Visit to a maker of front-end modules for chip tools, who sells and services through dealers. They need a wafer transfer robot with one arm and two edge-grip hands, so that a finished wafer can be swapped for a fresh one in one visit. They expect to take 400 a year.

**The job**
- Each hand carries one 300 mm wafer of 0.13 kg and touches only its rim. Pod slots are 10 mm apart.
- Three pods stand at 505 mm centres. The robot faces the middle one, with the wafers' centres 750 mm ahead of its lift axis. There is no room for a floor track.
- Both hands must serve wafer planes from 950 to 1,350 mm above the mounting face.
- Half a turn of the arm in 1.5 s; a 400 mm rise in 1.2 s.
- Wafers are set down within ±0.1 mm, time after time, in ISO class 1 air.
- If power fails, the wafers stay held and the arm doesn't sink.

**Fitting in**
- Four M10 bolts, 164 mm either side of the lift axis, 264 mm in front of it and 58 mm behind. Two 8 mm pins, 164 mm either side and 10 mm behind.
- Base within 450 × 400 mm, including its connector but not the plug. At most 65 kg.
- Their separate controller runs on 200 V single phase and allows 760 W. Its cable ends in a size 10B plug. Air is 5 bar in 6 mm tube.
- Robots may wait a year on a dealer's shelf and must still know their position. Dealers must reach the fuses, and whatever keeps that position, from the right side, with the robot in place.

**Money and making**
Works cost should stay under 9,000 euros without the controller. We would build it in our precision machine shop. We cut gears but can't grind their teeth, and there is no budget for costly dies or moulds.

The designer's answer:

**Reaching the outer pods**

The worst station is an outer pod, 505 mm across and 750 mm ahead. The hand must enter it straight. With 350 mm from wrist to wafer centre, the wrist stands at 505 and 400 mm, which is 644 mm from the lift axis.

Two equal links let the wrist fold back over the column. I keep the elbow 10° short of straight, so two 360 mm links reach 2 × 360 × cos 5° = 717 mm. Links of 300 mm would reach 598 mm and miss the outer pods. A telescopic arm would put long slides among the wafers.

**A low wafer plane above a tall base**

The base must swallow the stroke. I choose 470 mm, which makes it about 708 mm high. The lower hand's wafer then travels from 908 to 1,378 mm and the upper one's from 918 to 1,388 mm. At the bottom only 200 mm lies between base and wafer, for two links, a wrist and a hand.

This settles two things. A 128 mm lift motor under the screw would raise the lowest plane to about 1,036 mm, so it stands beside the screw and drives it by a 1:1 toothed belt. And no housed servo fits the links. Link 1 is 85 mm deep and leaves 44.5 mm above its gear case. A motor built round a frameless kit takes 38 mm and its encoder 5 mm. In link 2 the same pair takes 31 of 32.5 mm.

**Lifting without sinking**

The column and arm weigh about 27 kg, or 265 N. A 400 W servo gives 1.27 N·m at 3,000 rpm. On a 10 mm lead that is 500 mm/s and 2π × 1.27 / 0.01 = 798 N, or about 700 N after losses. A 5 mm lead would need 1.6 s for the 400 mm rise. A 20 mm lead would leave under 100 N above the weight. The spring brake's 1.3 N·m holds 817 N. A belt hoist on a pulley of 19 mm radius would ask 265 × 0.019 = 5 N·m, so this motor would need a reducer.

Two size 20 rails, 650 mm long, carry four blocks. A pair of blocks spans 158 mm, which leaves room for the stroke and 2 mm of overtravel each way. The stretched arm's moment is roughly 60 N·m. When it reaches rearward, the screw, 118 mm in front of the column, adds 265 × 0.118 = 31 N·m. That puts 91 / 0.0805 / 2 = 565 N on a block rated at 17.8 kN.

The frame and carriage are sand-cast A356 with milled seats. A weldment would need many fitted plates before its rail seats could be cut, and a die has no budget. Draft and inside corners of 3 mm or more come with the casting.

**Turning the joints at this price**

Hollow strain-wave reducers would remove backlash, but four of them would take a large share of the works cost. Long belts in the links would stretch between motor and wafer. We cut gears ourselves, so each joint gets three spur stages of case-hardened 16MnCr5. The tooth grinding goes out.

| Joint | Ratio | Rated torque | Speed | Estimated inertia, arm straight |
|---|---|---|---|---|
| Shoulder | 95.7 | 45 N·m | 180°/s | 3.9 kg·m² |
| Elbow | 60.5 | 17 N·m | 300°/s | 1.0 kg·m² |
| Each hand | 37.9 | 3 N·m | 300°/s | 0.065 kg·m² |

The shoulder motor's 0.54 N·m × 95.7 gives 52 N·m before losses. Full speed takes 3.14 × 3.9 / 45 = 0.27 s, so half a turn takes about 1.3 s.

At the 60 N·m peak, the last shoulder mesh carries 60 / 0.054 = 1,110 N on a 9.4 mm face. I estimate 1,330 MPa on the flanks, so they must be hard. Crossed roller bearings, 70 × 100 × 13 and 50 × 80 × 13 mm, take the tilting load in one row and leave the joints hollow.

A thin sprung second gear closes each last mesh. The faster meshes keep their backlash, which is 0.22 mm at the wafer from the shoulder, 0.18 from the elbow and 0.13 from a hand. The controller must therefore end every move to a station from the same side.

**Two hands in one pod pitch**

Both hands turn on one wrist axis, on nested tubes, with their wafer planes 10 mm apart. One swings aside while the other works. Blade and guides take 2.5 + 4.2 = 6.7 mm of the 9.2 mm between two wafers.

The blades are bought alumina. I estimate 0.26 mm of sag at the tips under a wafer; aluminium of the same thickness would sag over four times as much. Each blade is clamped flat on a ground steel holder, and the holder is levelled by screws, so no screw bends the ceramic.

The wafer's rim lies on four acetal slopes. A small air slide pushes it home: its spring grips with 6 N, and air releases it. Without power the valve shuts off the air and the grip stays closed.

**Leads that turn with the hands**

Power, signal and air trunks hang in a rolling loop under the carriage, then rise through the hollow joints. Clamps on both sides of each joint take their weight and twist.

The upper hand turns ±194° to its stops, or 3.39 rad. Twisting its 2 mm lead along the 90 mm liner would shear its surface by 1 × 3.39 / 90 = 3.8%. I lay it instead as a coil about 540 mm long round the liner's head, which bends it by 1 × 3.39 / 540 = 0.63%. The lower hand's leads coil round its hub.

**Keeping particles in**

The sinking column displaces π/4 × 0.135² × 0.5 m/s, or 26 m³/h. A fan rated at 56 m³/h in free air blows the base's air out below the floor plate, so air should flow inward through the 0.5 mm gap round the column. Lip seals close the shoulder, elbow and wrist. The base's covers are laser-cut stainless sheet, which has no paint to shed.

**Making 400 a year**

Links, hands, gear cases and motor housings are milled from 6061. Each gear case's bearing seats are bored in one set-up with the dowel holes that locate it. Flat lids are laser-cut. The shoulder, elbow and motor shafts are turned and ground from 42CrMo4. Cable guides and cable clamps are acetal. Bearings, rails, screw, motor kits, encoders, air slides and blades are bought.

**Building and servicing it**

The screw, belt and lift motor go on the base plate first, and the frame is lowered over them. Rails, carriage and column follow, then the covers, of which the top one must pass over the column before the arm is on. Link 1 gets its elbow train on the bench and its shoulder train in place. Link 2 comes next, then the lower and the upper hand. Each sprung gear is pinned in line until its train is closed.

The fuse and backup cell sit on a board behind a hatch on the right. Link 2's lid slides out from under the hands.

**Check against the brief**

- **Outer pods:** met; 717 mm at the wrist against 644.
- **Wafer planes:** met; both hands cover 918 to 1,378 mm, and 950 to 1,350 mm is asked.
- **Pod pitch, rim contact:** the pitch is not yet shown; 6.7 mm and 0.26 mm of sag, out of 9.2 mm, leave about 1.1 mm above and below. The stretched arm's droop must be worked out, then tested. Only the rim is touched.
- **Half turn:** met by calculation, about 1.3 s of the 1.5 s allowed. A turn that stops within 40° of the end of the shoulder's range is slower, and to be tested.
- **400 mm rise:** 0.8 s at full speed leaves 0.4 s for ramps, which need 27 × 0.5 / 0.4 = 34 N for the column and arm, and roughly twice that for the turning screw and rotor, of the 435 N above the weight; met by calculation.
- **±0.1 mm:** missed if the axes approach from either side, at (0.22 + 0.18 + 0.13) / 2 = ±0.27 mm. With one-sided approach, to be tested.
- **ISO class 1:** to be tested.
- **Power failure:** met by calculation; the brake holds 817 N against 265 N, as long as the drive belt is whole, and springs hold the wafers.
- **Mounting, plug and air:** met; the bolts, pins, 10B housing and 6 mm fitting are as given.
- **Base size:** met; 395 × 356 mm with the connector, within 450 × 400 mm.
- **Mass:** estimated at 50 to 57 kg against 65 kg; met.
- **760 W:** all axes at rated load and full speed give about 610 W of mechanical power. That leaves 150 W for all losses, and the lift's screw and belt alone take 50 W, so the limit would probably be passed. The controller must cap the drives' combined power. The draw with losses, and the move times under that cap, are to be tested.
- **A year in store:** the cell should last 21 months; to be tested.
- **Service from the right:** to be tested; the hatch's opening is 64 × 106 mm, a tight reach.
- **Works cost:** not costed; a costing against the 9,000 euros must be done before release. Our own spur gears, sand castings and laser-cut covers serve it.

There are four weak spots, and all are still open. The lift's brake sits in the motor, so a broken drive belt would let the arm sink. Before release the ball screw must get a spring brake of its own, which also closes if the belt breaks under power. The end stops take 1.5 J at the shoulder and 1 J at the elbow, but runaways at full speed carry ½ × 3.9 × 3.14² = 19 J and ½ × 1.0 × 5.24² = 14 J. The controller must slow both joints near their ends, and before release a separate speed monitor must be added, which cuts and brakes a joint that the controller fails to slow. The model does not yet have the screw's own brake or the speed monitor. The upper holder's thin tails need a torque driver set to 0.3 N·m, since an M3's usual torque would bend them; the dealers' service instructions must say so. The coils' life is still to be tested, over full swings and before release.

design.py (build123d, millimetres) builds the pieces and their assembly, and ends with product, the parts list, where each made piece names the folder of its shop programs. Part 1 of 6:

FILE: design.py
"""Wafer transfer robot: a lifting column, two links and two edge-grip hands on one wrist axis."""

import math
from collections import namedtuple
from functools import cache

from build123d import *


# ---------------------------------------------------------------- axes and pose
LINK = 360  # shoulder to elbow, and elbow to wrist
HAND = 350  # wrist to the wafer's centre
WAFER_R = 150  # SEMI M1 wafer, 300 mm
SLOT_PITCH = 10  # SEMI E47.1 pod: the two forks lie one slot apart
STROKE, RAISED = 470, 140
ARM_SWING, HAND_SWING = 170, 190  # each way from the folded pose
HOME = 270  # link 1 points over the black face
SHOULDER_AT, ELBOW_AT, LOWER_AT, UPPER_AT = -49.6, 103, -33.8, -75.8

# ---------------------------------------------------------------- holes and fits
PITCH = {2: 0.4, 2.5: 0.45, 3: 0.5, 4: 0.7, 5: 0.8, 6: 1, 8: 1.25, 10: 1.5}
TAP_DRILL = {2: 1.6, 2.5: 2.05, 3: 2.5, 4: 3.3, 5: 4.2, 6: 5, 8: 6.8, 10: 8.5}
CLEARANCE = {2: 2.4, 2.5: 2.9, 3: 3.4, 4: 4.5, 5: 5.5, 6: 6.6, 8: 9}
COUNTERBORE = {3: 6.5, 4: 7.5, 5: 9.5, 6: 11}
CLINCH_HOLE = {3: 4.2, 4: 5.4}
SINK = 2.24  # ISO 10642 head, in diameters
POINT = math.tan(math.radians(20))  # height of a 140 degree drill point, in radii
LEAD_IN = 0.4
ROOT = -0.5  # fillet in the inside corners of hardened pieces
PRESS, SLIP, LOOSE = 0.025, 0.04, 0.12  # on the shaft's diameter
TIGHT = 0.02  # off the hole that a dowel is pressed into
DOWEL_LEAD, DOWEL_SLOT, SLOT_FIT = 0.3, 0.6, 0.01  # a dowel hole's lead-in; the second of two dowels stands in a slot: its play along and across
PINION_FIT, PILOT_FIT = 0.005, 0.015  # a motor pinion's ground bore over its shaft (H5/h4); off a motor's pilot (H6/h5, masked against the anodising)
JS5 = 0.002  # off the ground seats of the inner tube's thin bearings
K5, N7 = 0.006, 0.01  # ISO 286 seats of small bearings: one ring of each is pressed, on the shaft or in the housing; the other is a push fit
WAVE_GAP, WAVE_FREE, WAVE_SET = 0.5, 1.1, 0.2  # behind each shaft's floating bearing: a wave washer's room, its free height, and how far it is drawn into the bearing
NIP = 0.2  # a clamped bearing stands this proud of its seat, so that the screws bear on it
# Off each gear's teeth, in modules; the flanks are ground after hardening. A motor's mesh has 0.06 modules of backlash, and its centres may close by 0.049 (wrist) or 0.066;
# pinion, pilot, bores and runout take 0.03 of that. The second meshes have 0.04 modules and 0.044, of which bores and runout take 0.02.
BACKLASH, PINION_PLAY = 0.02, 0.04
SPLIT_PLAY = 0.04  # off the teeth of a split gear's two halves, which take it up again
UPPER_PLAY = 0.06  # off the teeth of the upper hand's last pinion, whose gear runs in two pairs of bearings, one within the other
KEY_BIG, KEY_SMALL, KEY_PULLEY, KEY_MOTOR = (3, 6, 1.8), (2, 4, 1.2), (4, 16, 2.5), (5, 16, 3)  # DIN 6885 A: width, length, depth in the shaft


def polar(r, angle, centre=(0, 0)):
    return centre[0] + r * math.cos(math.radians(angle)), centre[1] + r * math.sin(math.radians(angle))


def ring(r, count, first=0, centre=(0, 0)):
    return [polar(r, first + 360 * k / count, centre) for k in range(count)]


def grid(dx, dy, centre=(0, 0)):
    return [(centre[0] + i * dx / 2, centre[1] + j * dy / 2) for i in (-1, 1) for j in (-1, 1)]


def both_x(*points):
    return [(s * x, y) for x, y in points for s in (1, -1)]


def both_y(*points):
    return [(x, s * y) for x, y in points for s in (1, -1)]


def shifted(points, by):
    return [(x + by[0], y + by[1]) for x, y in points]


def above(z, points):
    """Places of holes and screws that enter from above."""
    return [Pos(x, y, z) for x, y in points]


def below(z, points):
    return [Location((x, y, z), (180, 0, 0)) for x, y in points]


def behind(y, points):
    """Places (x, z) that enter from the rear."""
    return [Location((x, y, z), (-90, 0, 0)) for x, z in points]


def before(y, points):
    return [Location((x, y, z), (90, 0, 0)) for x, z in points]


def beside(x, points, side=1):
    """Places (y, z) that enter from the right, or from the left."""
    return [Location((side * x, y, z), (0, 90 * side, 0)) for y, z in points]


# ---------------------------------------------------------------- base
PLATE_HALF, FRONT, REAR, PLATE_T = 180, -280, 76, 25
PAD_IN, PAD_H, DECK = 148, 5, 17
PLATE_POCKETS = [(-88, -28.5, -256, -56), (28.5, 88, -256, -56), (-142, 142, -8, 60)]
BELT_TROUGH, TROUGH_FLOOR = (-26, 26, -250, -66), 10  # a new belt passes upright under the screw's pulley
FLOOR_BOLTS, FLOOR_PINS = both_x((164, -264), (164, 58)), both_x((164, 10))
STRIP_X, STRIP_Y, STRIP_W, STRIP_L, STRIP_T = 164, -148, 26, 192, 3
STRIP_HOLES = [(0, y) for y in (-86, -44, 44, 86)]
WASHER_T, STRIP_SPACER, LOCK_WASHER, TERMINAL_T = 1.6, (8.4, 14, 6), (4.3, 8, 0.9), 0.8
EARTH_AT, PANEL_EARTH = (152, 40), (20, 52)
SPOT_FACE = (9, 0.5)  # under each earth terminal; it is masked against the coat and stays bare

TOP = 706  # the lands that carry the top covers
FLANGE_Y, FLANGE_HALF, RAIL_Y, RAIL_EDGE = -74, 145, -58, 3
CAST_R, FRONT_R = 3, 2  # inside corners of the castings; the edges of the frame's front
TAPER = 4  # the frame's draft, from its front to its flanges
BODY_HALF, WALL = 112, 6
FOOT_HALF, FOOT_TOP, FOOT_BLEND, PAD_HALF, PAD_TOP = 146, 29, 4, 93, 46
LEDGE_HALF, LEDGE_UNDER, LEDGE_TOP, LEDGE_BLEND, ROOF = 139, 696, 702, 9, 692
LEDGE_STEP = (10, 1.5)
LAND_HALF, LAND_Y = 58, -107
EYE_BOSSES, EYE_D, EYE_TOP = both_x((123, -250), (123, -115)), 22, 704.5
FRAME_BOLTS = both_x(*[(104, y) for y in (-262, -204, -146, -88)])
FRAME_DOWELS, FRAME_DOWEL_HOLE = [(104, -117), (-104, -233)], (6, 8.5)
CLAMPING_X = 136  # small holes in the foot and the flanges; those in the flanges bolt the casting down while its rail seats are milled
FLANGE_HOLES, FOOT_HOLES = both_x(*[(CLAMPING_X, 76 + 200 * k) for k in range(3)]), both_x((CLAMPING_X, -165))

SHEET, BEND_R, TOP_T = 1, 1.5, 2
EDGE_BREAK = 0.2  # brushed off the large covers' cut edges
COVER_HALF, STEP_Y, RETURN = 169, -51, 18
SEAM_Y = -85
EDGE_SCREWS = [(-66, z) for z in (65, 270, 485, 694)]
SIDE_SCREWS = [(REAR - 10, z) for z in (126, 270, 485, 688)]
RETURN_Z, TAB_X, SILL_HALF = (112, 698), (85, 156), 156
TAB_SCREWS, SILL_SCREWS = both_x((97, REAR - 10), (140, REAR - 10)), both_x((50, REAR - 10), (130, REAR - 10))
LAND_SCREWS, FRONT_SCREWS = both_x((77, -96), (137, -96)), both_x((51, -94), (51, -268))
HATCH_AT, HATCH, HATCH_OPENING = (6, 631), (100, 140), (64, 106)
HATCH_SCREWS = grid(84, 126, HATCH_AT)
SOCKET_AT, SOCKET_CUT = (25, 82), (66, 35)  # bulkhead housing, size 10B
SOCKET_SCREWS = grid(83, 32, SOCKET_AT)
PANEL_T, PANEL_SCREWS, AIR_AT = 4, [(-29, 92), (-29, 128)], (-29, 54)
GAUGE, GAUGE_T, GAUGE_BAR = (59, 166, -228, -116), 7, (145, 11)
GAUGE_SCREWS, BAR_SCREWS = [(67, -219), (67, -125)], [(157, -219), (157, -125)]
SEAL_T, SEAL_R, SEAL_NECK, SEAL_TAB = 5, 73.5, 69.75, (36, -100)
SEAL_SCREWS = both_x((26, -90))
FAN_AT, FAN, FAN_T, FAN_BORE = (-108, 24), 60, 25, 57  # it draws off more air than the sinking column displaces
FAN_SCREWS = grid(50, 50, FAN_AT)
BOARD_T = 1.6
JUNCTION_AT, JUNCTION, JUNCTION_HOLES, STANDOFF = (120, 630), (70, 80), grid(62, 72), 8
CLAMP, CLAMP_HOLES, CLAMP_BITE = (40, 8, 11), both_x((16, 0)), 0.4
CLAMP_LANES, TRUNKS, FOREARM_TRUNKS = (-7, 1, 7.5), (8, 7, 4), (7, 6, 4)  # power, signal and air, side by side
LOOP_AT, RISE_AT = (105, 380), (144, 230)  # clamps on the rear cover: the fixed end of the rolling loop, and the trunks on their way up
DROP_CLAMPS = [(58, 200), (58, 480)]  # hold the lift encoder's and the fan's leads on the rear cover
FLOOR_X, FLOOR_CLAMPS = 68, (4, -40, -150)  # hold the lift motor's leads flat on the base plate
LEAD_CLAMP, LEAD_CLAMP_HOLES, LEAD_D, TUBE_D = (6, 18, 5), both_y((0, 6)), 2, 1.8  # grips a hand's lead and air tube

COLUMN_D, COLUMN_BORE, COLUMN_L, COLUMN_TOP = 135, 115, 520, 853
COLUMN_FOOT = COLUMN_TOP - COLUMN_L

# ---------------------------------------------------------------- lift
RAIL_X, RAIL_Z, RAIL_L, RAIL_W, RAIL_H, RAIL_PITCH, RAIL_SINK = 120, 351, 650, 20, 17.5, 60, 8.5  # size 20 profile rail
RAIL_HOLES = [RAIL_PITCH * k for k in range(-5, 6)]
BLOCK_L, BLOCK_W, BLOCK_H, BLOCK_GAP, BLOCK_PITCH = 77.5, 44, 30, 4.6, 80.5
BLOCKS = both_x((RAIL_X, -BLOCK_L / 2), (RAIL_X, -BLOCK_L / 2 - BLOCK_PITCH))
BLOCK_SCREWS = [p for at in BLOCKS for p in grid(32, 36, at)]
# The buffers meet the carriage beyond the working stroke. An overrun at 500 mm/s (9 J) squeezes a pair by 5, or by 8 with the motor still pushing; the blocks have 8 more of rail.
BUFFER_D, BUFFER_H, BUFFER_Y, OVERTRAVEL = 20, 20, -18.5, 2
FLOOR_BUFFERS, CARRIAGE_BUFFERS = both_x((45, BUFFER_Y)), both_x((RAIL_X, BUFFER_Y))
SCREW_AT, BELT_SPAN, SCREW_LEAD = (0, -118), 90, 10
LIFT_MOTOR_AT = (0, SCREW_AT[1] - BELT_SPAN)
PULLEY_TOP, PULLEY_L, PULLEY_HUB, PULLEY_TEETH, BELT_PITCH, BELT_W = 58.5, 28, 8, 24, 5, 15  # HTD 5M
PULLEY_BORE, MOTOR_BORE, PULLEY_KEY_Z = 12, 14, 48
HOUSING, TUNNEL, THRUST_Z, HOUSING_SINK = (84, 48, 63), (52, 41), 70 + NIP, 11  # the belt passes round the pulley's flange
HOUSING_SCREWS, HOUSING_DOWELS, HOUSING_DOWEL_HOLE, CAP_SCREWS, CAP_T = grid(66, 32), both_x((33, 0)), (4, 6), ring(20, 4, 45), 6
BRACKET, BRACKET_FOOT, BRACKET_BLOCK, BRACKET_TUNNEL = (104, 64, 37), 11, 68, (56, 31)
BRACKET_SCREWS = grid(84, 36)
JACKS, JACK_HEAD, JACK_L = both_x((34, BRACKET_FOOT / 2)), (8, 3.5), 40  # two bolts in the bracket push on the screw housing and tension the belt
TOP_BEARING_Z, TOP_FLOAT = 698, 1  # its outer ring slides in a bore through the frame's roof, which is lowered over it
NUT_SCREWS = [polar(23.5, a, SCREW_AT) for a in (30, 150, 210, 330)]
SEAT_R, SEAT_T, NUT_SEAT, NUT_TAB, NUT_SLOT = 68, 18, 16, (35, -146), 24
WEB_HALF, WEB_L, WEB_Y, WEB_TAPER, WEB_GRIP = 142, 156, (-27, -10), 3, 11
WEB_ARCH = (86, COLUMN_FOOT - RAISED - OVERTRAVEL - BUFFER_H - PLATE_T)  # the web is cut back over the buffers and the floor's cables
RIB_X, RIB_T, RIB_H, RIB_Y = 26, 9, 52, (-86, 46)
CARRIAGE_HOLE, CARRIAGE_CLAMP, BED_HALF, BED_TOP = ((0, 8), 34), (-14, -72), 21, -46

COLUMN_SPIGOT, COLUMN_CAP = (116, 2.5), (132, 8)
COLUMN_SCREWS = [polar(62, a) for a in (0, 45, 90, 135, 180, 225, 270, 315)]
CAP_BOLTS = ring(61.5, 8, 22.5)
# An overrun puts 2.9 kN and 116 N m on each stop block: 4 kN on each of two M6 screws of class 12.9, tightened to 9 kN. A dowel takes the shear.
STOP_BLOCK, STOP_X, STOP_HOLES, STOP_DOWEL = (24, 50, 20), 122, both_x((6, 5.5)), (0, 14.5)  # over each rail's end
STOP_BLOCK_Z = COLUMN_FOOT + STROKE - RAISED + OVERTRAVEL + BUFFER_H
STOP_SCREWS, STOP_DOWELS = [both_x(*shifted(points, (STOP_X, STOP_BLOCK_Z))) for points in (STOP_HOLES, [STOP_DOWEL])]

# ---------------------------------------------------------------- bearings (bore, outside, width)
SHOULDER_BEARING, ELBOW_BEARING = (70, 100, 13), (50, 80, 13)
OUTER_BEARING, INNER_BEARING = (40, 52, 7), (20, 32, 7)
ARM_BEARING, WRIST_BEARING, THRUST_BEARING, TOP_BEARING = (8, 19, 6), (5, 13, 4), (15, 32, 9), (10, 22, 6)
PINION_BEARING = (10, 26, 8)  # 6000, static rating 1.96 kN: the shoulder's last pinion puts 0.8 kN on it at the peak torque
SHOULDER_SEAL, ELBOW_SEAL, OUTER_SEAL, INNER_SEAL = (78, 86, 4), (62, 68, 3), (75, 81, 3), (24, 32, 4)

# ---------------------------------------------------------------- link 1; z = 0 is its underside
LINK1_Z, LINK1_H, LID_T, LINK_LID_T = 876, 85, 2, 2.5
GASKET_T, GASKET_W, REBATE = 1.5, 6, (2, 1)  # each lid lands on metal and squeezes its foam by a third
LINK1_PLAN = ((63, 27, 80), 83, (57, 28, 45))  # each nose: radius, flare, blend; between them the half width
LINK1_ROOM = ((56.5, 27, 60), 79, (48.5, 28, 40))
LINK1_RIM = LINK1_H - LINK_LID_T
LID1_END = 305
LID1_NOSE_SCREWS, LID1_SIDE_SCREWS = both_y((-4, 64.2)), both_y((90, 78), (288, 78))
SHOULDER_BOSS, ELBOW_BOSS = (62, -12), (52, 91)
FLOOR1, CEILING1, BULKHEAD = 10, 75, (182, 190)
CABLE_WAY, SILL = (162, 216, 28, 74), 30
BELLY_START = 180
BELLY_SCREWS = both_y((186, 50), (288, 78), polar(52.5, 50, (LINK, 0)))
SILL_CLAMP, EARTH1_AT = (186, 51), (122, 64)
RING_SCREWS, RING_R, RING_T = ring(54.5, 8, 22.5), 59, 10
# Each arm joint's stop is a hardened pin in a steel ring, which runs in a groove with a urethane bush on it. It takes the motor's peak torque, or a blow of 1.5 J (elbow: 1 J).
SHOULDER_STOP, ELBOW_STOP, STOP_W, SHOULDER_GROOVE, ELBOW_GROOVE, OVERRUN = 49, 45.5, 12.6, 10.2, 7.5, 0.5  # the grooves: radii, width, depths
SHOULDER_PIN, ELBOW_PIN, SHOULDER_BUFFER, ELBOW_BUFFER = (8, 20), (8, 16), (8, 12, 10), (8, 12, 7)
SHOULDER_BOLTS, SHOULDER_DOWEL = ring(26, 8), [polar(26, 22.5)]
COLLAR_T, COLLAR_SCREWS, ELBOW_SEAT = 8.5, ring(46, 8, 22.5), 82
ELBOW_BOLTS, LINK2_BOLTS, ELBOW_DOWEL = ring(20.5, 6), ring(20.5, 6, 30), [polar(20.5, 15)]
ELBOW_SHAFT_L, ELBOW_BORE, ELBOW_SPIGOT, BUSH_FLANGE = 15 - NIP, 28, (34, 3), 1.5
GEAR_SPIGOT = 3

# ---------------------------------------------------------------- gear trains; z = 0 is the wall that holds the first bearings
# Each stage: module, pinion's teeth, wheel's teeth, from the motor to the joint.
SHOULDER_STAGES = ((0.8, 22, 78), (0.8, 20, 90), (1, 18, 108))
ELBOW_STAGES = ((0.8, 29, 78), (0.8, 20, 90), (1, 18, 90))
WRIST_STAGES = ((0.6, 29, 88), (0.8, 24, 60), (0.6, 24, 120))
ARM_SEAT, SECOND_SEAT, WRIST_SEAT = 10, 12, 7  # where the wheels are pressed on
ARM_WHEELS, ARM_OUTPUT, ARM_ROOF = ((2, 9), (13.6, 19.6)), (3.1, 12.5), 20.5
# Each joint's gear carries the drive both ways: the shoulder's flanks bear 1,160 MPa at the rated torque and 1,330 at the peak. A thin second gear, the scissor, floats on it under
# shoulder screws. Springs between the two turn it against the pinion's other flank, with 4.1 N m at the shoulder, 3.3 at the elbow and 1.1 at a hand: twice each joint's friction.
# So the last mesh comes to rest closed, warm or cold, and yields to runout. A gauge pin through both holds their teeth in line while the pinion goes in, and is then pulled.
# The fast meshes lose 0.22 mm at the wafer from the shoulder, 0.18 from the elbow and 0.13 from a hand; the controller ends each move to a station from the same side.
SCISSOR, GEAR_RIM, SCISSOR_IN, SPRING_IN, SETTING_HOLE, KEY_HOLE = (0.6, ARM_OUTPUT[0]), 6, 11.5, 9.5, 1.95, 5
SCISSOR_SCREW, SCISSOR_FLOAT, ARM_STEM, WRIST_STEM = (3, 2.5, 4, 6, 2.5), 0.1, 4, 2  # shoulder screws: thread and its length, shoulder, head and its height; the shoulders' lengths
GEAR_WEB = ARM_STEM - SCISSOR_FLOAT
Spring = namedtuple("Spring", "wire outer coils free fitted sunk relief")  # sunk: its pocket's depth in the scissor; relief: the cross slot that squares a pocket's end
ARM_SPRING, WRIST_SPRING, SPRING_ROOM = Spring(0.7, 4, 8, 15.5, 12, 1.7, 3.2), Spring(0.4, 2.5, 9, 11, 8, 1.1, 2.2), 0.2  # 30 N and 9.4 N
ARM_SPRING_WAYS, WRIST_SPRING_WAYS = (60, 180, 300), (70, 110, 250, 290)
WRIST_WHEELS, UPPER_OUTPUT, LOWER_OUTPUT, WRIST_ROOF = ((0.8, 4.8), (5.6, 9.6)), (12.7, 17.2), (18.2, 22.7), 26
WRIST_PILOT, WRIST_LOCK_R, WRIST_PIN_R, GEAR_CHAMBER = 23, 30, 31, 39.3  # radii: the scissor's seat on each wrist tube, its screws and springs, its setting pin, and the room round them
WRIST_LOCK_WAY = 32
WRIST_LOCKS = both_y(*both_x(polar(WRIST_LOCK_R, WRIST_LOCK_WAY)))
# A floating ring on each wrist tube has a finger that plays between two of those screws' heads and meets a fixed pin: each hand stops at +-194 degrees.
STOP_FINGER, STOP_RING_T, HAND_STOP, HAND_PIN = (37.5, 5), 2, 36, (4, 18)
CASE_H, GUIDE_D, GUIDE_FLANGE, GUIDE_SCREWS = 28, 30, (23, 2), both_y((0, 19.5))
# Servo motors: flange, length, pilot, pilot's height, shaft, shaft's length, bolt circle, screw, height of the screws' seats.
LIFT_MOTOR = (60, 128, 50, 3, MOTOR_BORE, 30, 70, 4, 6)  # 60 frame, 400 W
# No housed servo fits into the links: their motors are built round frameless kits, of the sizes ILM 50x14 and 38x06. Stator and magnet ring: bore, outside, length.
ARM_MOTOR = (60, 38, 50, 2.5, ARM_BEARING[0], 26, 70, 4, 38)
WRIST_MOTOR = (42, 26, 22, 1, WRIST_BEARING[0], 9.5, 48, 3, 26)
Kit = namedtuple("Kit", "motor bearing bearing_z relief stator rotor")
ARM_KIT = Kit(ARM_MOTOR, ARM_BEARING, -1, 15, (36.4, 50, 22.8), (30, 35.6, 16))
WRIST_KIT = Kit(WRIST_MOTOR, WRIST_BEARING, 0, 10, (23.2, 38, 15.3), (18, 22.4, 8))
BOND, CAP_SPIGOT, LEAD_NOTCH = 0.03, 1.6, (6, 7)  # the gap for the adhesive; the notch for the stator's lead
ENCODER, ENCODER_SCREWS, ENCODER_MAGNET = (28, 2, 16, 5), both_x((11.5, 0)), (4, 2)  # flange and body: diameter, height
PINION_TEETH, PINION_HUB, SET_SCREW_Z, FLAT = (1.5, 9.5), (15, 18), 14, 0.5


def centres(stages, ways):
    """The joint's axis, the two intermediate shafts and the motor."""
    points = [(0, 0)]
    for (module, pinion, wheel), way in zip(stages[::-1], ways):
        points.append(polar(module * (pinion + wheel) / 2, way, points[-1]))
    return points


def phases(stages, ways, phase):
    """How far the two shafts and the motor are turned when they mesh with an output gear that is turned by phase."""
    turns = []
    for (_, pinion, wheel), way in zip(stages[::-1], ways):
        phase = (way + 180 + ((way - phase) * wheel + 180) / pinion) % (360 / pinion)
        turns.append(phase)
    return turns


def take_up(stages, play=BACKLASH):
    """How far its springs turn a scissor on its gear to close the last mesh."""
    return 2 * math.degrees((SPLIT_PLAY + play) / stages[2][2])


def ratio(stages):
    return math.prod(wheel / pinion for _, pinion, wheel in stages)


def tip(module, teeth):
    return module * (teeth + 2) / 2


def motor_screws(motor, centre=(0, 0)):
    return ring(motor[6] / 2, 4, 45, centre)


ARM_WAYS = (0, -40, 0)
SHOULDER_AXES, ELBOW_AXES = centres(SHOULDER_STAGES, ARM_WAYS), centres(ELBOW_STAGES, ARM_WAYS)
WRIST_WAYS = {side: (180 - 42 * side, 180 - 3.5 * side, 180) for side in (1, -1)}  # 1: lower hand, -1: upper hand
WRIST_AXES = {side: [(LINK + x, y) for x, y in centres(WRIST_STAGES, ways)] for side, ways in WRIST_WAYS.items()}
SHOULDER_CASE = dict(plan=[(30, -69), (177, -69), (177, 13), (135, 13), (95, 49), (30, 49)], hood=55.5, bearing=PINION_BEARING, guide=CASE_H - 2.5,
                     screws=[(38, -61), (50, 43), (80, 43), (125, -63), (130, 7), (170, -28)], dowels=[(55, -60), (150, 6)])
ELBOW_CASE = dict(plan=[(36, -66), (163, -66), (163, 12), (125, 12), (88, 47), (36, 47)], hood=47, bearing=ARM_BEARING, guide=CASE_H,
                  screws=[(62, -59), (74, 41), (125, -60), (130, 6)], dowels=[(100, 18), (142, -60)])
CASE_DOWEL_HOLE = (4, 8)
CASE_BOSS = (16.5, 31, 9.5)  # over the shoulder pinion's bearing: radius, top, blend into the clamp's sill
BLOCK_AT, BLOCK_SIZE, BLOCK_FEET = (122, 32), (30, 30, 38), both_x((20, 0))  # harness block on the shoulder case
SHOULDER_CLAMP, SHOULDER_SILL = (65, 26), 40  # a clamp on a sill of that case takes the trunks' weight and twist off the block's plugs

# ---------------------------------------------------------------- link 2; z = 0 is the underside of its pan
LINK2_Z, LINK2_H, PAN_T, PAN_START = 970, 51, 10, 63
LINK2_PLAN = ((54, 24, 60), 64, (47, 20, 80))
LINK2_ROOM = ((50, 24, 50), 60, (43, 20, 60))
LINK2_RIM = LINK2_H - LINK_LID_T
LINK2_BOSS = (53, 6)
LID2_SCREWS = both_y((-3, 52), (85, 58.5), (274, 58.5))
FLOOR2, UNDER2, PAN_FLOOR, PAN_PAD = 16, 12, 2, 6
BAY_END = WRIST_AXES[1][3][0] + WRIST_MOTOR[0] / 2 + 0.7
PAN_SCREWS = both_y((72, 59.5), (160, 59.5), (245, 59.5), polar(43, 70, (LINK, 0)))
PAN_DOWELS, PAN_DOWEL_HOLE = [(255, 59.5), (LINK + 43, 0)], (3, 6)
WRIST_RING_R, WRIST_RING_T, WRIST_RING_BORE, LABYRINTH = 43, 2.5, 47, 0.5
WRIST_RING_SCREWS = ring(WRIST_PIN_R, 6, 30)  # the lower scissor's setting pin is pulled through one of their holes
RISER = (-30.75, 5, 16)  # the lower hand's leads rise here: x, width, length
CHANNEL, DAM = (12, 11), (8, 20, 12.5)  # their way to it: width, depth; a foam dam shuts it under the lid's edge
DROP = (228, 30, 12)  # the upper hand's leads drop into the pan here
DUCT, DUCT_HALF, DUCT_SCREWS = (245, LINK - 9, -11, 11), 4, both_y((250, 7.5), (320, 7.5))  # they pass under the gears in a covered groove
LINER_R, LINER_TOP, LINER_FLANGE, LINER_SCREWS = (5.25, 6.3), 96, (15, 3), both_y((0, 12))  # and rise in a liner that stands still
SETTING_PLUG = (LINK, WRIST_PIN_R)  # the upper scissor's setting pin is pulled here
FOREARM_CLAMP, FOREARM_SILL, LEAD_CLAMPS = (46, 0), 30, [(254, 0), (206, 0)]
IO_AT, IO_BOARD, IO_HOLES, IO_RISE = (140, 0), (84, 70), grid(76, 62), 5
PLUG_AT, PLUG_SIZE, PLUG_FEET = (82, 17), (24, 20, 24), both_x((16, 0))
VALVE_AT, VALVE_SIZE, VALVE_HOLES = both_y((205, 48)), (30, 10, 16), both_x((11, 0))
THROTTLE_AT, THROTTLE_SIZE = both_y((128, 50)), (30, 10, 10)
EARTH2_AT = (74, -34)
TUBE_TOP, INNER_TOP, INNER_BORE, OUTER_SPACER, INNER_SPACER, NUT_T = 72, 85, 13, (40.1, 43, 6), 5, 5
OUTER_KEY_Z, INNER_KEY_Z = 58.5, 75.6

# ---------------------------------------------------------------- hands; z = 0 is each housing's underside
LOWER_Z, UPPER_Z = 1025, 1051.5
HAND_HALF, HAND_FRONT, NOSE_END, HAND_RIM = 51, 161, 187, 9
LOWER_NOSE, UPPER_NOSE = (38, 20, 20), (35, 20, 20)
LOWER_H, LOWER_FLOOR, LOWER_STEP, LOWER_FORK = 23.5, 8, (80, 4.5), 19.5
UPPER_H, UPPER_FLOOR, UPPER_LID = 8.5, 2, 9
UPPER_FORK = LOWER_Z + LOWER_FORK + SLOT_PITCH - UPPER_Z
# The lower hand's lead and air tube are bonded side by side and heat-set as a coil, which stands free round its hub, inside the wrist's lip seal. From stop to stop it has
# 4.3 to 5.3 turns, and the lead a radius of 31.4 to 25.2: it stays 1 clear of hub and wall, and takes 12.6 of the room's 13.4 in height.
COIL_ROOM, LOWER_HUB, COIL_TURNS, COIL_TIGHT = (36, 9.6), (23, NIP - 0.5), 5, (5.3, 25.2)
LOWER_DECK, COIL_RAMP = (50, 11.6), (6.5, 2.3)  # the coil room's roof: its end and its top; half the run and rise of the leads through it
COIL_IN, COIL_OUT = 190, -65  # where the helix starts in link 2 and ends in the hand
SKIRT_GROOVE, SKIRT_DIP = (COIL_ROOM[0] - LABYRINTH, 39), 1  # in the wrist ring's floor: radii, depth
SKIRT = LINK2_Z + LINK2_H + LABYRINTH - SKIRT_DIP - LOWER_Z  # passes right through the wrist's lip seal and ends in that groove
UPPER_HUB, UPPER_WELL = (20, -9), (17, -2.5)
# The upper hand's lead and air tube don't twist: they are tied to the liner's head and leave it through a notch. From there each is heat-set as a coil, the tube within the lead,
# that winds down round the liner and runs out between two ribs to the hand's clamp. The coils take the swing by winding up and opening.
UPPER_COIL, UPPER_COIL_TURNS, UPPER_COIL_FOOT, UPPER_COIL_ROOM = (21.5, 19), 3, 4, 30  # radii of lead and tube in mid-swing; whole turns; height of their ends; the room's radius
COIL_RIB, COIL_RIBS = (9, 3), shifted(both_y((0, 3.8)), (31, sum(UPPER_COIL) / 2))
LINER_NOTCH, LINER_LANE, LINER_BEND = (4.3, LEAD_D, 1.1), 4.1, 7  # width, depth and corners; how far off the axis the leads are tied; their bend into the notch
TIE_BAND, TIE_HEAD, TIE_LOOP = (1.8, 0.8), (2.4, 3.2), (1.9, 3.3)  # width and thickness; height and width; the loop's half widths at the leads and behind the wall
TIE_Z, TIE_HOLE, TIE_WAYS = INNER_TOP + 1 + TIE_HEAD[1] / 2, 2.5, (35, -35)
WINDOW_HALF = 22
LID_SEAM = 56  # with the upper hand swung aside, the lower lid comes off alone, and the blade's fibres are unplugged under it
HUB_LID_SCREWS, LOWER_LID_SCREWS = both_y((-19, 27.5), (46, 46.5)), both_y((81, 46.5), (103, 46.5), (152, 46.5))
UPPER_LID_SCREWS, UPPER_FRONT_SCREWS, NOTCH = both_y((24, 41.3), (64, 47)), both_y((156.5, 22)), (6.5, 3)
FORK_T, FORK_ROOT, FORK_SLOT, FORK_THROAT = 2.5, 163, (203, 11), (322, 36)
FORK_EDGE = [(FORK_ROOT, 50, 2), (208, 50, 40), (432, 104, 90), (470, 104, 40), (488, 99, 6), (488, 84, 4), (470, 84, 3), (468, 76, 3), (438, 70, 10), (388, FORK_THROAT[1], 10)]
FORK_SCREWS, FORK_DOWELS = both_y((175, 27), (175, 44)), both_y((182.5, 44))
# Each blade is clamped flat on a ground steel holder. The holder is levelled: on each side two set screws push it off the hand, and a screw between them draws it back.
# The upper holder's draw screws are tightened to 0.3 N m with a torque driver, on thread-locking compound: an M3's usual torque would bend its tails.
HOLDER_BACK, LOWER_HOLDER_T, UPPER_HOLDER_T, LEVEL_GAP, DRAW_SINK = HAND_FRONT + 0.5, 4.8, 2.8, 0.6, 3.5
HOLDER_TAIL = (130, 32, 49)  # the upper holder reaches back under its hand: the tails' end, inside and outside
LOWER_LEVELS, LOWER_DRAWS = both_y((167, 35.5), (183, 35.5)), both_y((175, 35.5))
UPPER_LEVELS, UPPER_DRAWS = both_y((135, 38), (157, 38)), both_y((146, 38))
# The wafer lies with its rim alone on four slopes: two tip guides and two rear guides. Over each slope a steep lead-in brings it home.
GUIDE_POST, GUIDE_SKIRT, GUIDE_H, REST_H, GUIDE_GRIP, GUIDE_LEAD = 9, 16, 4.2, 1, 0.7, 2
TIP_GUIDES = both_y(polar(WAFER_R + GUIDE_POST / 2, 38, (HAND, 0)))
WAFER_HEADS, WAFER_HEAD = both_y((216, 28.5)), (10, 7)  # flush in the blade, they look up at the wafer's back
FIBRE_GROOVE, FIBRE_WAY = 1.2, 13.5  # the fibres are potted into the blade's underside
HEAD_FIBRE = [(FORK_ROOT, 12), (190, 12), (203, 28.5), (211, 28.5)]
MAPPING_FIBRE = [(FORK_ROOT, 9), (205, 9), (330, 55), (440, 81), (472, 81)]
BAR_T, BAR_BACK, BAR_EAR, BAR_ARC = 3, 166, (180, 65), 162
EAR_SCREWS = [(185, 59), (194, 59)]
EAR_BLOCK, EAR_DEPTH, EAR_STEP, EAR_FENCE, EAR_SLOPE = (180, 214, 53, 65), 5, 202.6, (206.5, 1.7, 4), 8
SLIDE_AT, SLIDE, GRIP_STROKE, TABLE_L = (127, 0), (38, 18, 8), 5, 23
TABLE_X = SLIDE_AT[0] - GRIP_STROKE / 2
SLIDE_SCREWS, TABLE_SCREWS = both_x((16.5, 0)), [(TABLE_X - 6, 0), (TABLE_X + 6, 0)]
SENSORS, MAPPING_SENSOR, HAND_PLUG, HAND_CLAMP = both_y((127, 15)), (127, 25), (92, 20), (64, 0)
LOWER_PAD, PUSHER_WAY = LOWER_FORK - 0.4 - SLIDE[2], (12, 1.5)  # the lower pusher runs in a groove, 1.1 over its floor and 0.9 under the fork clamp
ROLLER_X, ROLLER_D, ROLLER_H, PUSHER_W, PUSHER_T = 192.5, 7, 4, 9, 2
MAPPER, MAPPER_SIZE = (478, 81), (12, 6)
SENSOR, HAND_PLUG_SIZE, TABLE_T = (20, 8, 7), (12, 12, 7), 4

# ---------------------------------------------------------------- bought parts
HEADS = {"ISO4762": {2: (3.8, 2), 2.5: (4.5, 2.5), 3: (5.5, 3), 4: (7, 4), 5: (8.5, 5), 6: (10, 6), 8: (13, 8)}, "ISO7380": {3: (5.7, 1.65), 4: (7.6, 2.2)}}
SOCKET_KEY = {2: 1.3, 2.5: 1.5, 3: 2, 4: 2.5, 5: 3, 6: 4, 8: 6}
SCREW_D, SCREW_FOOT, SCREW_END, NUT_BODY, NUT_FLANGE = 20, 32, 692, (36, 60), (58, 44, 10)  # ball screw and its nut
SCREW_NUT, OUTER_NUT, INNER_NUT = (15, 24, 8), (40, 52, NUT_T), (20, 30, NUT_T)  # slotted locknuts: thread, outside, height
PULLEY_TURN = 97.5  # the set screws face the belt's tunnel
PLUG_OUT = 8  # a motor's sockets stand out of its side
SOCKET_FLANGE, SOCKET_BODY, SOCKET_INSERT = (93, 43, 4), (73, 43, 31), (64, 34, 43)
SOCKET_BASE, LEVER_T = (96, 46, 3), 1.2
AIR_OUT, AIR_IN = 21, 10
IO_TRUNK, IO_ENCODERS, IO_HANDS, IO_VALVES = (-42, 0), both_y((42, 20)), [(42, 7.7), (42, -5.8)], both_y((20, 35))  # sockets at the board's edges
JUNCTION_IN, JUNCTION_OUT, JUNCTION_LIFT, JUNCTION_FAN = (14, -40), (-14, -40), (-35, -12), (-35, 8)
CELL_AT, CELL_FEET = (-26, 22.6), [(2.75, 6), (49.23, -6)]  # the AA holder's plus pin, and its pegs from there


# ================================================================ sketches and features
def chamfered(rows):
    """The corners of a turned profile. A row is (r, z), or (r, z, chamfer); a negative chamfer is a fillet."""
    points = []
    for last, row, following in zip(rows[-1:] + rows[:-1], rows, rows[1:] + rows[:1]):
        if len(row) == 2:
            points.append(tuple(row))
            continue
        for other in (last, following):
            share = abs(row[2]) / math.dist(row[:2], other[:2])
            points.append((row[0] + (other[0] - row[0]) * share, row[1] + (other[1] - row[1]) * share))
    return points


def profile(rows):
    fillets = [row for row in rows if row[2:] == (ROOT,)]
    face = Face(Wire.make_polygon([(r, 0, z) for r, z in chamfered([row[:2] if row in fillets else row for row in rows])]))
    return face.fillet_2d(-ROOT, [face.vertices().sort_by_distance((r, 0, z))[0] for r, z, _ in fillets]) if fillets else face


def outline(rows):
    """A flat outline. A row is (x, y), or (x, y, radius)."""
    face = Face(Wire.make_polygon([row[:2] for row in rows]))
    for row in rows:
        if len(row) == 3:
            face = face.fillet_2d(row[2], [face.vertices().sort_by_distance(row[:2])[0]])
    return face if face.normal_at().Z > 0 else -face


def mirrored(rows):
    """A whole outline from its half at +x."""
    return rows + [(-row[0], *row[1:]) for row in rows[::-1]]


def patch(x0, x1, y0, y1, radius=0):
    return outline([(x, y, radius) if radius else (x, y) for x, y in ((x0, y0), (x1, y0), (x1, y1), (x0, y1))])


def flare(nose, half):
    """Where a nose's tangent meets the straight side."""
    radius, angle, _ = nose
    return (half * math.cos(math.radians(angle)) - radius) / math.sin(math.radians(angle))


def arm_plan(start, half, end=None, front=None):
    """The plan of a link (a nose at each end) or of a hand (a nose and a square front)."""
    heel = polar(start[0], 90 + start[1])
    corners = [(flare(start, half), half), (LINK - flare(end, half) if end else front, half)]
    with BuildSketch() as plan:
        with BuildLine():
            toe = polar(end[0], 90 - end[1], (LINK, 0)) if end else corners[1]
            side = [heel, *corners] + ([toe] if end else [])
            Polyline(*side)
            Polyline(*[(x, -y) for x, y in side])
            ThreePointArc(heel, (-start[0], 0), (heel[0], -heel[1]))
            if end:
                ThreePointArc(toe, (LINK + end[0], 0), (toe[0], -toe[1]))
            else:
                Line(toe, (toe[0], -toe[1]))
        make_face()
        for (x, _), blend in zip(corners, (start[2], end[2] if end else 3.5)):
            fillet([v for v in plan.vertices() if abs(v.X - x) < 0.01], blend)
    face = plan.sketch.face()
    return face if face.normal_at().Z > 0 else -face


def widened(plan, by):
    face = Face(plan.face().outer_wire().offset_2d(by))
    return face if face.normal_at().Z > 0 else -face


def eased(plan, corner):
    """A pocket's plan with the round corners that a cutter leaves; with a negative corner, an outside's."""
    face = Face(plan.face().outer_wire().offset_2d(-corner).offset_2d(corner))
    return face if face.normal_at().Z > 0 else -face


def room(plan, x0, x1, bosses, boss_r, corner):
    """A pocket within a plan, between two stations, that leaves bosses standing; its corners are round for the cutter."""
    with BuildSketch() as pocket:
        add(plan)
        add(patch(x0, x1, -LINK, LINK), mode=Mode.INTERSECT)
        with Locations(*bosses):
            Circle(boss_r, mode=Mode.SUBTRACT)
    return eased(pocket.sketch, corner)


def discs(*rounds):
    """Circles (centre, radius) joined into one sketch."""
    with BuildSketch() as joined:
        for centre, radius in rounds:
            with Locations(centre):
                Circle(radius)
    return joined.sketch


def slots(points, length, width, angle=0):
    with BuildSketch() as cuts:
        with Locations(*points):
            SlotOverall(length, width, rotation=angle)
    return cuts.sketch


def stop_groove(radius, middle):
    """The arc in which a stop pin runs; it ends a little beyond the joint's range."""
    sweep = ARM_SWING + OVERRUN
    with BuildSketch() as groove:
        with BuildLine():
            ends = [[polar(radius + s * STOP_W / 2, middle + a) for a in (-sweep, 0, sweep)] for s in (1, -1)]
            for arc in ends:
                ThreePointArc(*arc)
            for k, s in ((0, -1), (2, 1)):
                ThreePointArc(ends[0][k], polar(STOP_W / 2, middle + s * (sweep + 90), polar(radius, middle + s * sweep)), ends[1][k])
        make_face()
    return groove.sketch


def raise_(sketch, z0, z1, mode=Mode.ADD):
    """Extrudes a plan between two heights."""
    extrude(sketch.moved(Pos(0, 0, z0)), amount=z1 - z0, dir=(0, 0, 1), mode=mode)


def sink(sketch, z0, z1):
    raise_(sketch, z0, z1, Mode.SUBTRACT)


def holes(places, rows):
    """A hole of this profile (r, depth) at each place."""
    rows = [(0, 0), *rows] + ([(0, rows[-1][1])] if rows[-1][0] else [])
    with Locations(*places):
        add(Solid.revolve(profile([(r, -depth) for r, depth in rows]), 360, Axis.Z), mode=Mode.SUBTRACT)


def drilled(places, d, depth):
    holes(places, [(d / 2, 0), (d / 2, depth)])


def pilot_depth(m, depth):
    return depth + 2.5 * PITCH[m]


def tapped(places, m, depth, through=False):
    r, end = TAP_DRILL[m] / 2, pilot_depth(m, depth)
    holes(places, [(m / 2, 0), (m / 2, depth)] + ([] if through else [(r, depth), (r, end), (0, end + r * POINT)]))


def counterbored(places, m, depth, head):
    holes(places, [(COUNTERBORE[m] / 2, 0), (COUNTERBORE[m] / 2, head), (CLEARANCE[m] / 2, head), (CLEARANCE[m] / 2, depth)])


def countersunk(places, m, depth, under=0):
    holes(places, [(SINK * m / 2 + under, 0), (CLEARANCE[m] / 2, (SINK * m - CLEARANCE[m]) / 2 + under), (CLEARANCE[m] / 2, depth)])


def reamed(places, d, depth, through=False):
    """A dowel hole with its lead-in."""
    r = round(d - 0.2, 1) / 2
    holes(places, [(d / 2 + DOWEL_LEAD, 0), (d / 2, DOWEL_LEAD), (d / 2, depth)] + ([] if through else [(r, depth), (r, depth + 0.6), (0, depth + 0.6 + r * POINT)]))


def hole_and_slot(places, d, depth):
    """Takes two dowels: a reamed hole places the piece, and a slot that points at this hole keeps it from turning."""
    (hole, slot), width = places, d + SLOT_FIT
    reamed([hole], d, depth)
    mouth = Plane(slot.position, hole.position - slot.position, -slot.z_axis.direction)
    extrude(mouth * slots([(0, 0)], width + DOWEL_SLOT, width), amount=depth, mode=Mode.SUBTRACT)
    extrude(mouth * slots([(0, 0)], width + DOWEL_SLOT + 2 * DOWEL_LEAD, width + 2 * DOWEL_LEAD), amount=DOWEL_LEAD, taper=45, mode=Mode.SUBTRACT)


def seat(places, d, depth, relief=0, relief_depth=0.5):
    """A bored seat with its lead-in; the relief under it clears a bearing's inner ring."""
    holes(places, [(d / 2 + LEAD_IN, 0), (d / 2, LEAD_IN), (d / 2, depth)] + ([(relief / 2, depth), (relief / 2, depth + relief_depth)] if relief else []))


def earth_point(z, at, depth, through=False):
    tapped(above(z, [at]), 4, depth, through)
    drilled(above(z, [at]), *SPOT_FACE)


def key_top(d, key):
    """How far a hub's keyway reaches from the axis."""
    return d / 2 + key[0] - key[2] + 0.2


def keyway(d, key, z0, z1):
    sink(patch(0, key_top(d, key), -key[0] / 2, key[0] / 2), z0, z1)


def keyseat(d, key, z):
    """A closed keyseat on the +x side of a shaft."""
    extrude(Plane((d / 2 - key[2], 0, z), (0, 0, 1), (1, 0, 0)) * slots([(0, 0)], key[1], key[0]), amount=key[0], mode=Mode.SUBTRACT)


def teeth(module, count, z0, z1, play=BACKLASH):
    """Cuts 20 degree involute teeth into a blank; one tooth points along +x."""
    pitch_r, angle = module * count / 2, math.radians(20)
    base, root, top = pitch_r * math.cos(angle), pitch_r - 1.25 * module, pitch_r + 1.1 * module

    def flank(r, middle, side):
        roll = math.acos(min(base / r, 1))
        half = (math.pi / 2 - play) * module / (2 * pitch_r) + math.tan(angle) - angle - math.tan(roll) + roll
        return polar(r, middle + side * math.degrees(half))

    foot, edges = max(base, root), []
    for k in range(count):
        middle = 360 * k / count
        for side in (-1, 1):
            edges.append(Edge.make_three_point_arc(*[flank(r, middle, side) for r in (foot, pitch_r, top)]))
            if foot > root:
                edges.append(Edge.make_line(flank(root, middle, side), flank(foot, middle, side)))
        edges.append(Edge.make_line(flank(top, middle, -1), flank(top, middle, 1)))
        edges.append(Edge.make_line(flank(root, middle, 1), flank(root, middle + 360 / count, -1)))
    sink(Face(Wire.make_circle(top + 1), [Wire(edges)]), z0, z1)

def bent(path, t=SHEET):
    """The section of a bent sheet whose middle follows a path of square corners."""
    ways = [(Vector(b) - Vector(a)).normalized() for a, b in zip(path, path[1:])]
    left = [Vector(-w.Y, w.X) * (t / 2) for w in ways]
    sides = []
    for s in (1, -1):
        rows = [tuple(Vector(path[0]) + left[0] * s)[:2]]
        for k, corner in enumerate(path[1:-1]):
            inner = s * ways[k].cross(ways[k + 1]).Z > 0
            rows.append((*tuple(Vector(corner) + (left[k] + left[k + 1]) * s)[:2], BEND_R if inner else BEND_R + t))
        sides.append(rows + [tuple(Vector(path[-1]) + left[-1] * s)[:2]])
    return outline(sides[0] + sides[1][::-1])


def across(sketch, y):
    """Stands a sketch (x, z) upright at y."""
    return Plane.XZ.offset(-y) * sketch


# ================================================================ base
def make_base_plate():
    with BuildPart() as plate:
        raise_(patch(-PLATE_HALF, PLATE_HALF, FRONT, REAR, 2), 0, PLATE_T)
        sink(patch(-PAD_IN, PAD_IN, FRONT, REAR), 0, PAD_H)
        for pocket in PLATE_POCKETS:
            sink(patch(*pocket, 11), PAD_H, DECK)
        sink(patch(*BELT_TROUGH, 11), TROUGH_FLOOR, PLATE_T)
        tapped(below(0, FLOOR_BOLTS), 10, 16)
        reamed(below(0, FLOOR_PINS), 8, 12)
        counterbored(below(PAD_H, FRAME_BOLTS), 6, PLATE_T - PAD_H, 9)
        tapped(above(PLATE_T, both_x(*shifted(STRIP_HOLES, (STRIP_X, STRIP_Y)))), 8, 18)
        tapped(above(PLATE_T, shifted(HOUSING_SCREWS, SCREW_AT) + shifted(BRACKET_SCREWS, LIFT_MOTOR_AT)), 6, PLATE_T - DECK, through=True)
        tapped(above(PLATE_T, FAN_SCREWS), 4, PLATE_T - DECK, through=True)
        tapped(above(PLATE_T, SILL_SCREWS), 4, 10)
        tapped(above(PLATE_T, FLOOR_BUFFERS), 6, 11)
        for k, y in enumerate(FLOOR_CLAMPS):
            tapped(above(PLATE_T, shifted(CLAMP_HOLES, (FLOOR_X, y))), 3, PLATE_T - DECK, through=k != 1)
        earth_point(PLATE_T, EARTH_AT, 10)
        reamed(above(PLATE_T, FRAME_DOWELS), 6 - TIGHT, 8)
        reamed(above(PLATE_T, shifted(HOUSING_DOWELS, SCREW_AT)), 4 - TIGHT, 4.5)
        drilled(above(PLATE_T, [FAN_AT]), FAN_BORE, PLATE_T - DECK)
    return plate.part


@cache
def make_clamp_strip():
    with BuildPart() as strip:
        with BuildSketch():
            RectangleRounded(STRIP_W, STRIP_L, 4)
            with Locations(*STRIP_HOLES):
                Circle(CLEARANCE[8] / 2, mode=Mode.SUBTRACT)
        extrude(amount=STRIP_T)
    return strip.part


def frame_section(grow, low=PLATE_T, high=TOP):
    """The frame's outside, seen from the front: foot, wall and ledge."""
    return outline(mirrored([(FOOT_HALF + grow, low), (FOOT_HALF + grow, FOOT_TOP + grow), (BODY_HALF + grow, FOOT_TOP + grow, FOOT_BLEND),
                             (BODY_HALF + grow, LEDGE_UNDER - grow, LEDGE_BLEND), (LEDGE_HALF + grow, LEDGE_UNDER - grow), (LEDGE_HALF + grow, high)]))


def frame_channel():
    """The cored channel that holds the screw and the lift motor."""
    with BuildPart() as channel:
        for y, grow in ((FRONT + WALL, 0), (FLANGE_Y, TAPER)):
            inside = BODY_HALF - WALL + grow
            with BuildSketch(Plane.XZ.offset(-y)):
                add(outline(mirrored([(PAD_HALF + grow, 0), (PAD_HALF + grow, PAD_TOP - grow, 3), (inside, PAD_TOP - grow, 4), (inside, ROOF + grow, 6)])))
        loft(ruled=True)
        fillet(channel.edges().group_by(Axis.Y)[0].filter_by_position(Axis.Z, 1, TOP), CAST_R)
    return channel.part


def blend_walls(frame):
    """Rounds each wall's front edge from the foot to the ledge, and the cast corner at its flange."""
    fillet([edge for edge in frame.edges().group_by(Axis.Y)[0] if BODY_HALF <= round(abs(edge.center().X), 1) < LEDGE_HALF and FOOT_TOP <= round(edge.center().Z, 1) <= LEDGE_UNDER], FRONT_R)
    fillet([edge for edge in frame.edges() if edge.length > TOP / 2 and math.dist((abs(edge.center().X), edge.center().Y), (BODY_HALF + TAPER, FLANGE_Y)) < 0.01], CAST_R)


def make_frame():
    inner, funnel = BODY_HALF - WALL + TAPER, TOP_BEARING_Z - TOP_FLOAT - ROOF
    with BuildPart() as frame:
        loft([across(frame_section(0), FRONT), across(frame_section(TAPER), FLANGE_Y)], ruled=True)
        add(frame_channel(), mode=Mode.SUBTRACT)
        for s in (1, -1):  # flanges with the rail seats and their datum edges
            edge = RAIL_X + RAIL_W / 2
            rows = [(inner, FLANGE_Y), (FLANGE_HALF, FLANGE_Y), (FLANGE_HALF, RAIL_Y + RAIL_EDGE), (edge, RAIL_Y + RAIL_EDGE), (edge, RAIL_Y), (inner, RAIL_Y)]
            raise_(outline([(s * x, y) for x, y in rows]), PLATE_T, TOP)
            sink(patch(s * edge, s * FLANGE_HALF, RAIL_Y, RAIL_Y + RAIL_EDGE), STOP_BLOCK_Z - RAIL_EDGE, TOP)  # the stop block's seat
            ledge = patch(s * LAND_HALF, s * PLATE_HALF, FRONT - 20, LAND_Y, 6)
            sink(ledge, EYE_TOP, TOP)
            sink(eased(ledge - discs(*[(at, EYE_D / 2) for at in EYE_BOSSES]), 3), LEDGE_TOP, EYE_TOP)
            sink(patch(s * LAND_HALF, s * PLATE_HALF, FRONT - 20, FRONT + LEDGE_STEP[0], 3), LEDGE_TOP - LEDGE_STEP[1], LEDGE_TOP)
        blend_walls(frame)
        raise_(discs(*[(at, EYE_D / 2) for at in EYE_BOSSES]), LEDGE_TOP, EYE_TOP)
        sink(patch(-SEAL_TAB[0] - 0.5, SEAL_TAB[0] + 0.5, SEAL_TAB[1] - 0.5, FLANGE_Y + 12, 6), TOP - SEAL_T, TOP)
        seat(above(TOP, [SCREW_AT]), TOP_BEARING[1], TOP - ROOF)
        holes(below(ROOF, [SCREW_AT]), [(TOP_BEARING[1] / 2 + funnel, 0), (TOP_BEARING[1] / 2, funnel)])  # leads the bearing in
        tapped(above(EYE_TOP, EYE_BOSSES), 6, 18, through=True)
        tapped(above(TOP, LAND_SCREWS + FRONT_SCREWS), 4, 16, through=True)
        tapped(above(LEDGE_TOP, GAUGE_SCREWS), 4, 12, through=True)
        tapped(above(TOP - SEAL_T, SEAL_SCREWS), 3, 8, through=True)
        tapped(below(PLATE_T, FRAME_BOLTS), 6, 11)
        hole_and_slot(below(PLATE_T, FRAME_DOWELS), *FRAME_DOWEL_HOLE)
        tapped(behind(RAIL_Y, both_x(*[(RAIL_X, RAIL_Z + z) for z in RAIL_HOLES])), 5, 9)
        tapped(behind(RAIL_Y, STOP_SCREWS), 6, 11.5)
        reamed(behind(RAIL_Y, STOP_DOWELS), 6 - TIGHT, 8)
        drilled(before(FLANGE_Y, FLANGE_HOLES), CLEARANCE[4], RAIL_Y + RAIL_EDGE - FLANGE_Y)
        drilled(below(PLATE_T, FOOT_HOLES), CLEARANCE[4], FOOT_TOP + TAPER - PLATE_T)
        tapped(beside(FLANGE_HALF, EDGE_SCREWS) + beside(FLANGE_HALF, EDGE_SCREWS, -1), 4, 8.5)
    return frame.part


SIDE_PATH = [(FLANGE_HALF + SHEET / 2, FLANGE_Y), (FLANGE_HALF + SHEET / 2, STEP_Y + SHEET / 2), (COVER_HALF - SHEET / 2, STEP_Y + SHEET / 2), (COVER_HALF - SHEET / 2, REAR)]


def side_cover_body(cover):
    raise_(bent(SIDE_PATH), PLATE_T, TOP)
    front, *_, rear = cover.edges().filter_by(Axis.Z).group_by(Axis.Y)
    chamfer(front + rear, EDGE_BREAK)
    drilled(beside(FLANGE_HALF + SHEET, EDGE_SCREWS) + beside(COVER_HALF, SIDE_SCREWS), CLEARANCE[4], SHEET)


def make_left_cover():
    with BuildPart() as cover:
        side_cover_body(cover)
        mirror(about=Plane.YZ, mode=Mode.REPLACE)
    return cover.part


def make_right_cover():
    with BuildPart() as cover:
        side_cover_body(cover)
        with BuildSketch(Plane.YZ.offset(COVER_HALF)):
            with Locations(HATCH_AT):
                RectangleRounded(*HATCH_OPENING, 6)
            with Locations(SOCKET_AT):
                RectangleRounded(*SOCKET_CUT, 2)
        extrude(amount=-SHEET, mode=Mode.SUBTRACT)
        drilled(beside(COVER_HALF, HATCH_SCREWS), CLINCH_HOLE[4], SHEET)
        drilled(beside(COVER_HALF, SOCKET_SCREWS + PANEL_SCREWS), CLEARANCE[4], SHEET)
        drilled(beside(COVER_HALF, [AIR_AT]), CLEARANCE[8], SHEET)
    return cover.part


BACK_HALF, BEND_OUT = COVER_HALF - SHEET, BEND_R + SHEET
JUNCTION_POSTS, LOOP_STUDS = shifted(JUNCTION_HOLES, JUNCTION_AT), [p for at in (LOOP_AT, RISE_AT, *DROP_CLAMPS) for p in shifted(CLAMP_HOLES, at)]


def make_rear_cover():
    back, lip = REAR - SHEET / 2, REAR - RETURN
    with BuildPart() as cover:
        extrude(across(patch(BEND_OUT - BACK_HALF, BACK_HALF - BEND_OUT, PLATE_T + BEND_OUT, TOP - BEND_OUT), REAR), amount=SHEET, dir=(0, -1, 0))
        chamfer(cover.edges().filter_by(Axis.Y, reverse=True), EDGE_BREAK)
        for s in (1, -1):
            x = s * (BACK_HALF - SHEET / 2)
            raise_(bent([(x - s * RETURN, back), (x, back), (x, lip)]), *RETURN_Z)
            tab = bent([(back, TOP - RETURN), (back, TOP - SHEET / 2), (lip, TOP - SHEET / 2)])
            extrude(Plane.YZ.offset(s * TAB_X[0]) * tab, amount=TAB_X[1] - TAB_X[0], dir=(s, 0, 0))
        sill = bent([(back, PLATE_T + RETURN), (back, PLATE_T + SHEET / 2), (lip, PLATE_T + SHEET / 2)])
        extrude(Plane.YZ * sill, amount=SILL_HALF, both=True)
        drilled(beside(BACK_HALF, SIDE_SCREWS) + beside(BACK_HALF, SIDE_SCREWS, -1) + above(TOP, TAB_SCREWS), CLINCH_HOLE[4], SHEET)
        drilled(behind(REAR, JUNCTION_POSTS), CLINCH_HOLE[3], SHEET)
        drilled(behind(REAR, LOOP_STUDS), 3, SHEET)
        drilled(below(PLATE_T, SILL_SCREWS), CLEARANCE[4], SHEET)
    return cover.part
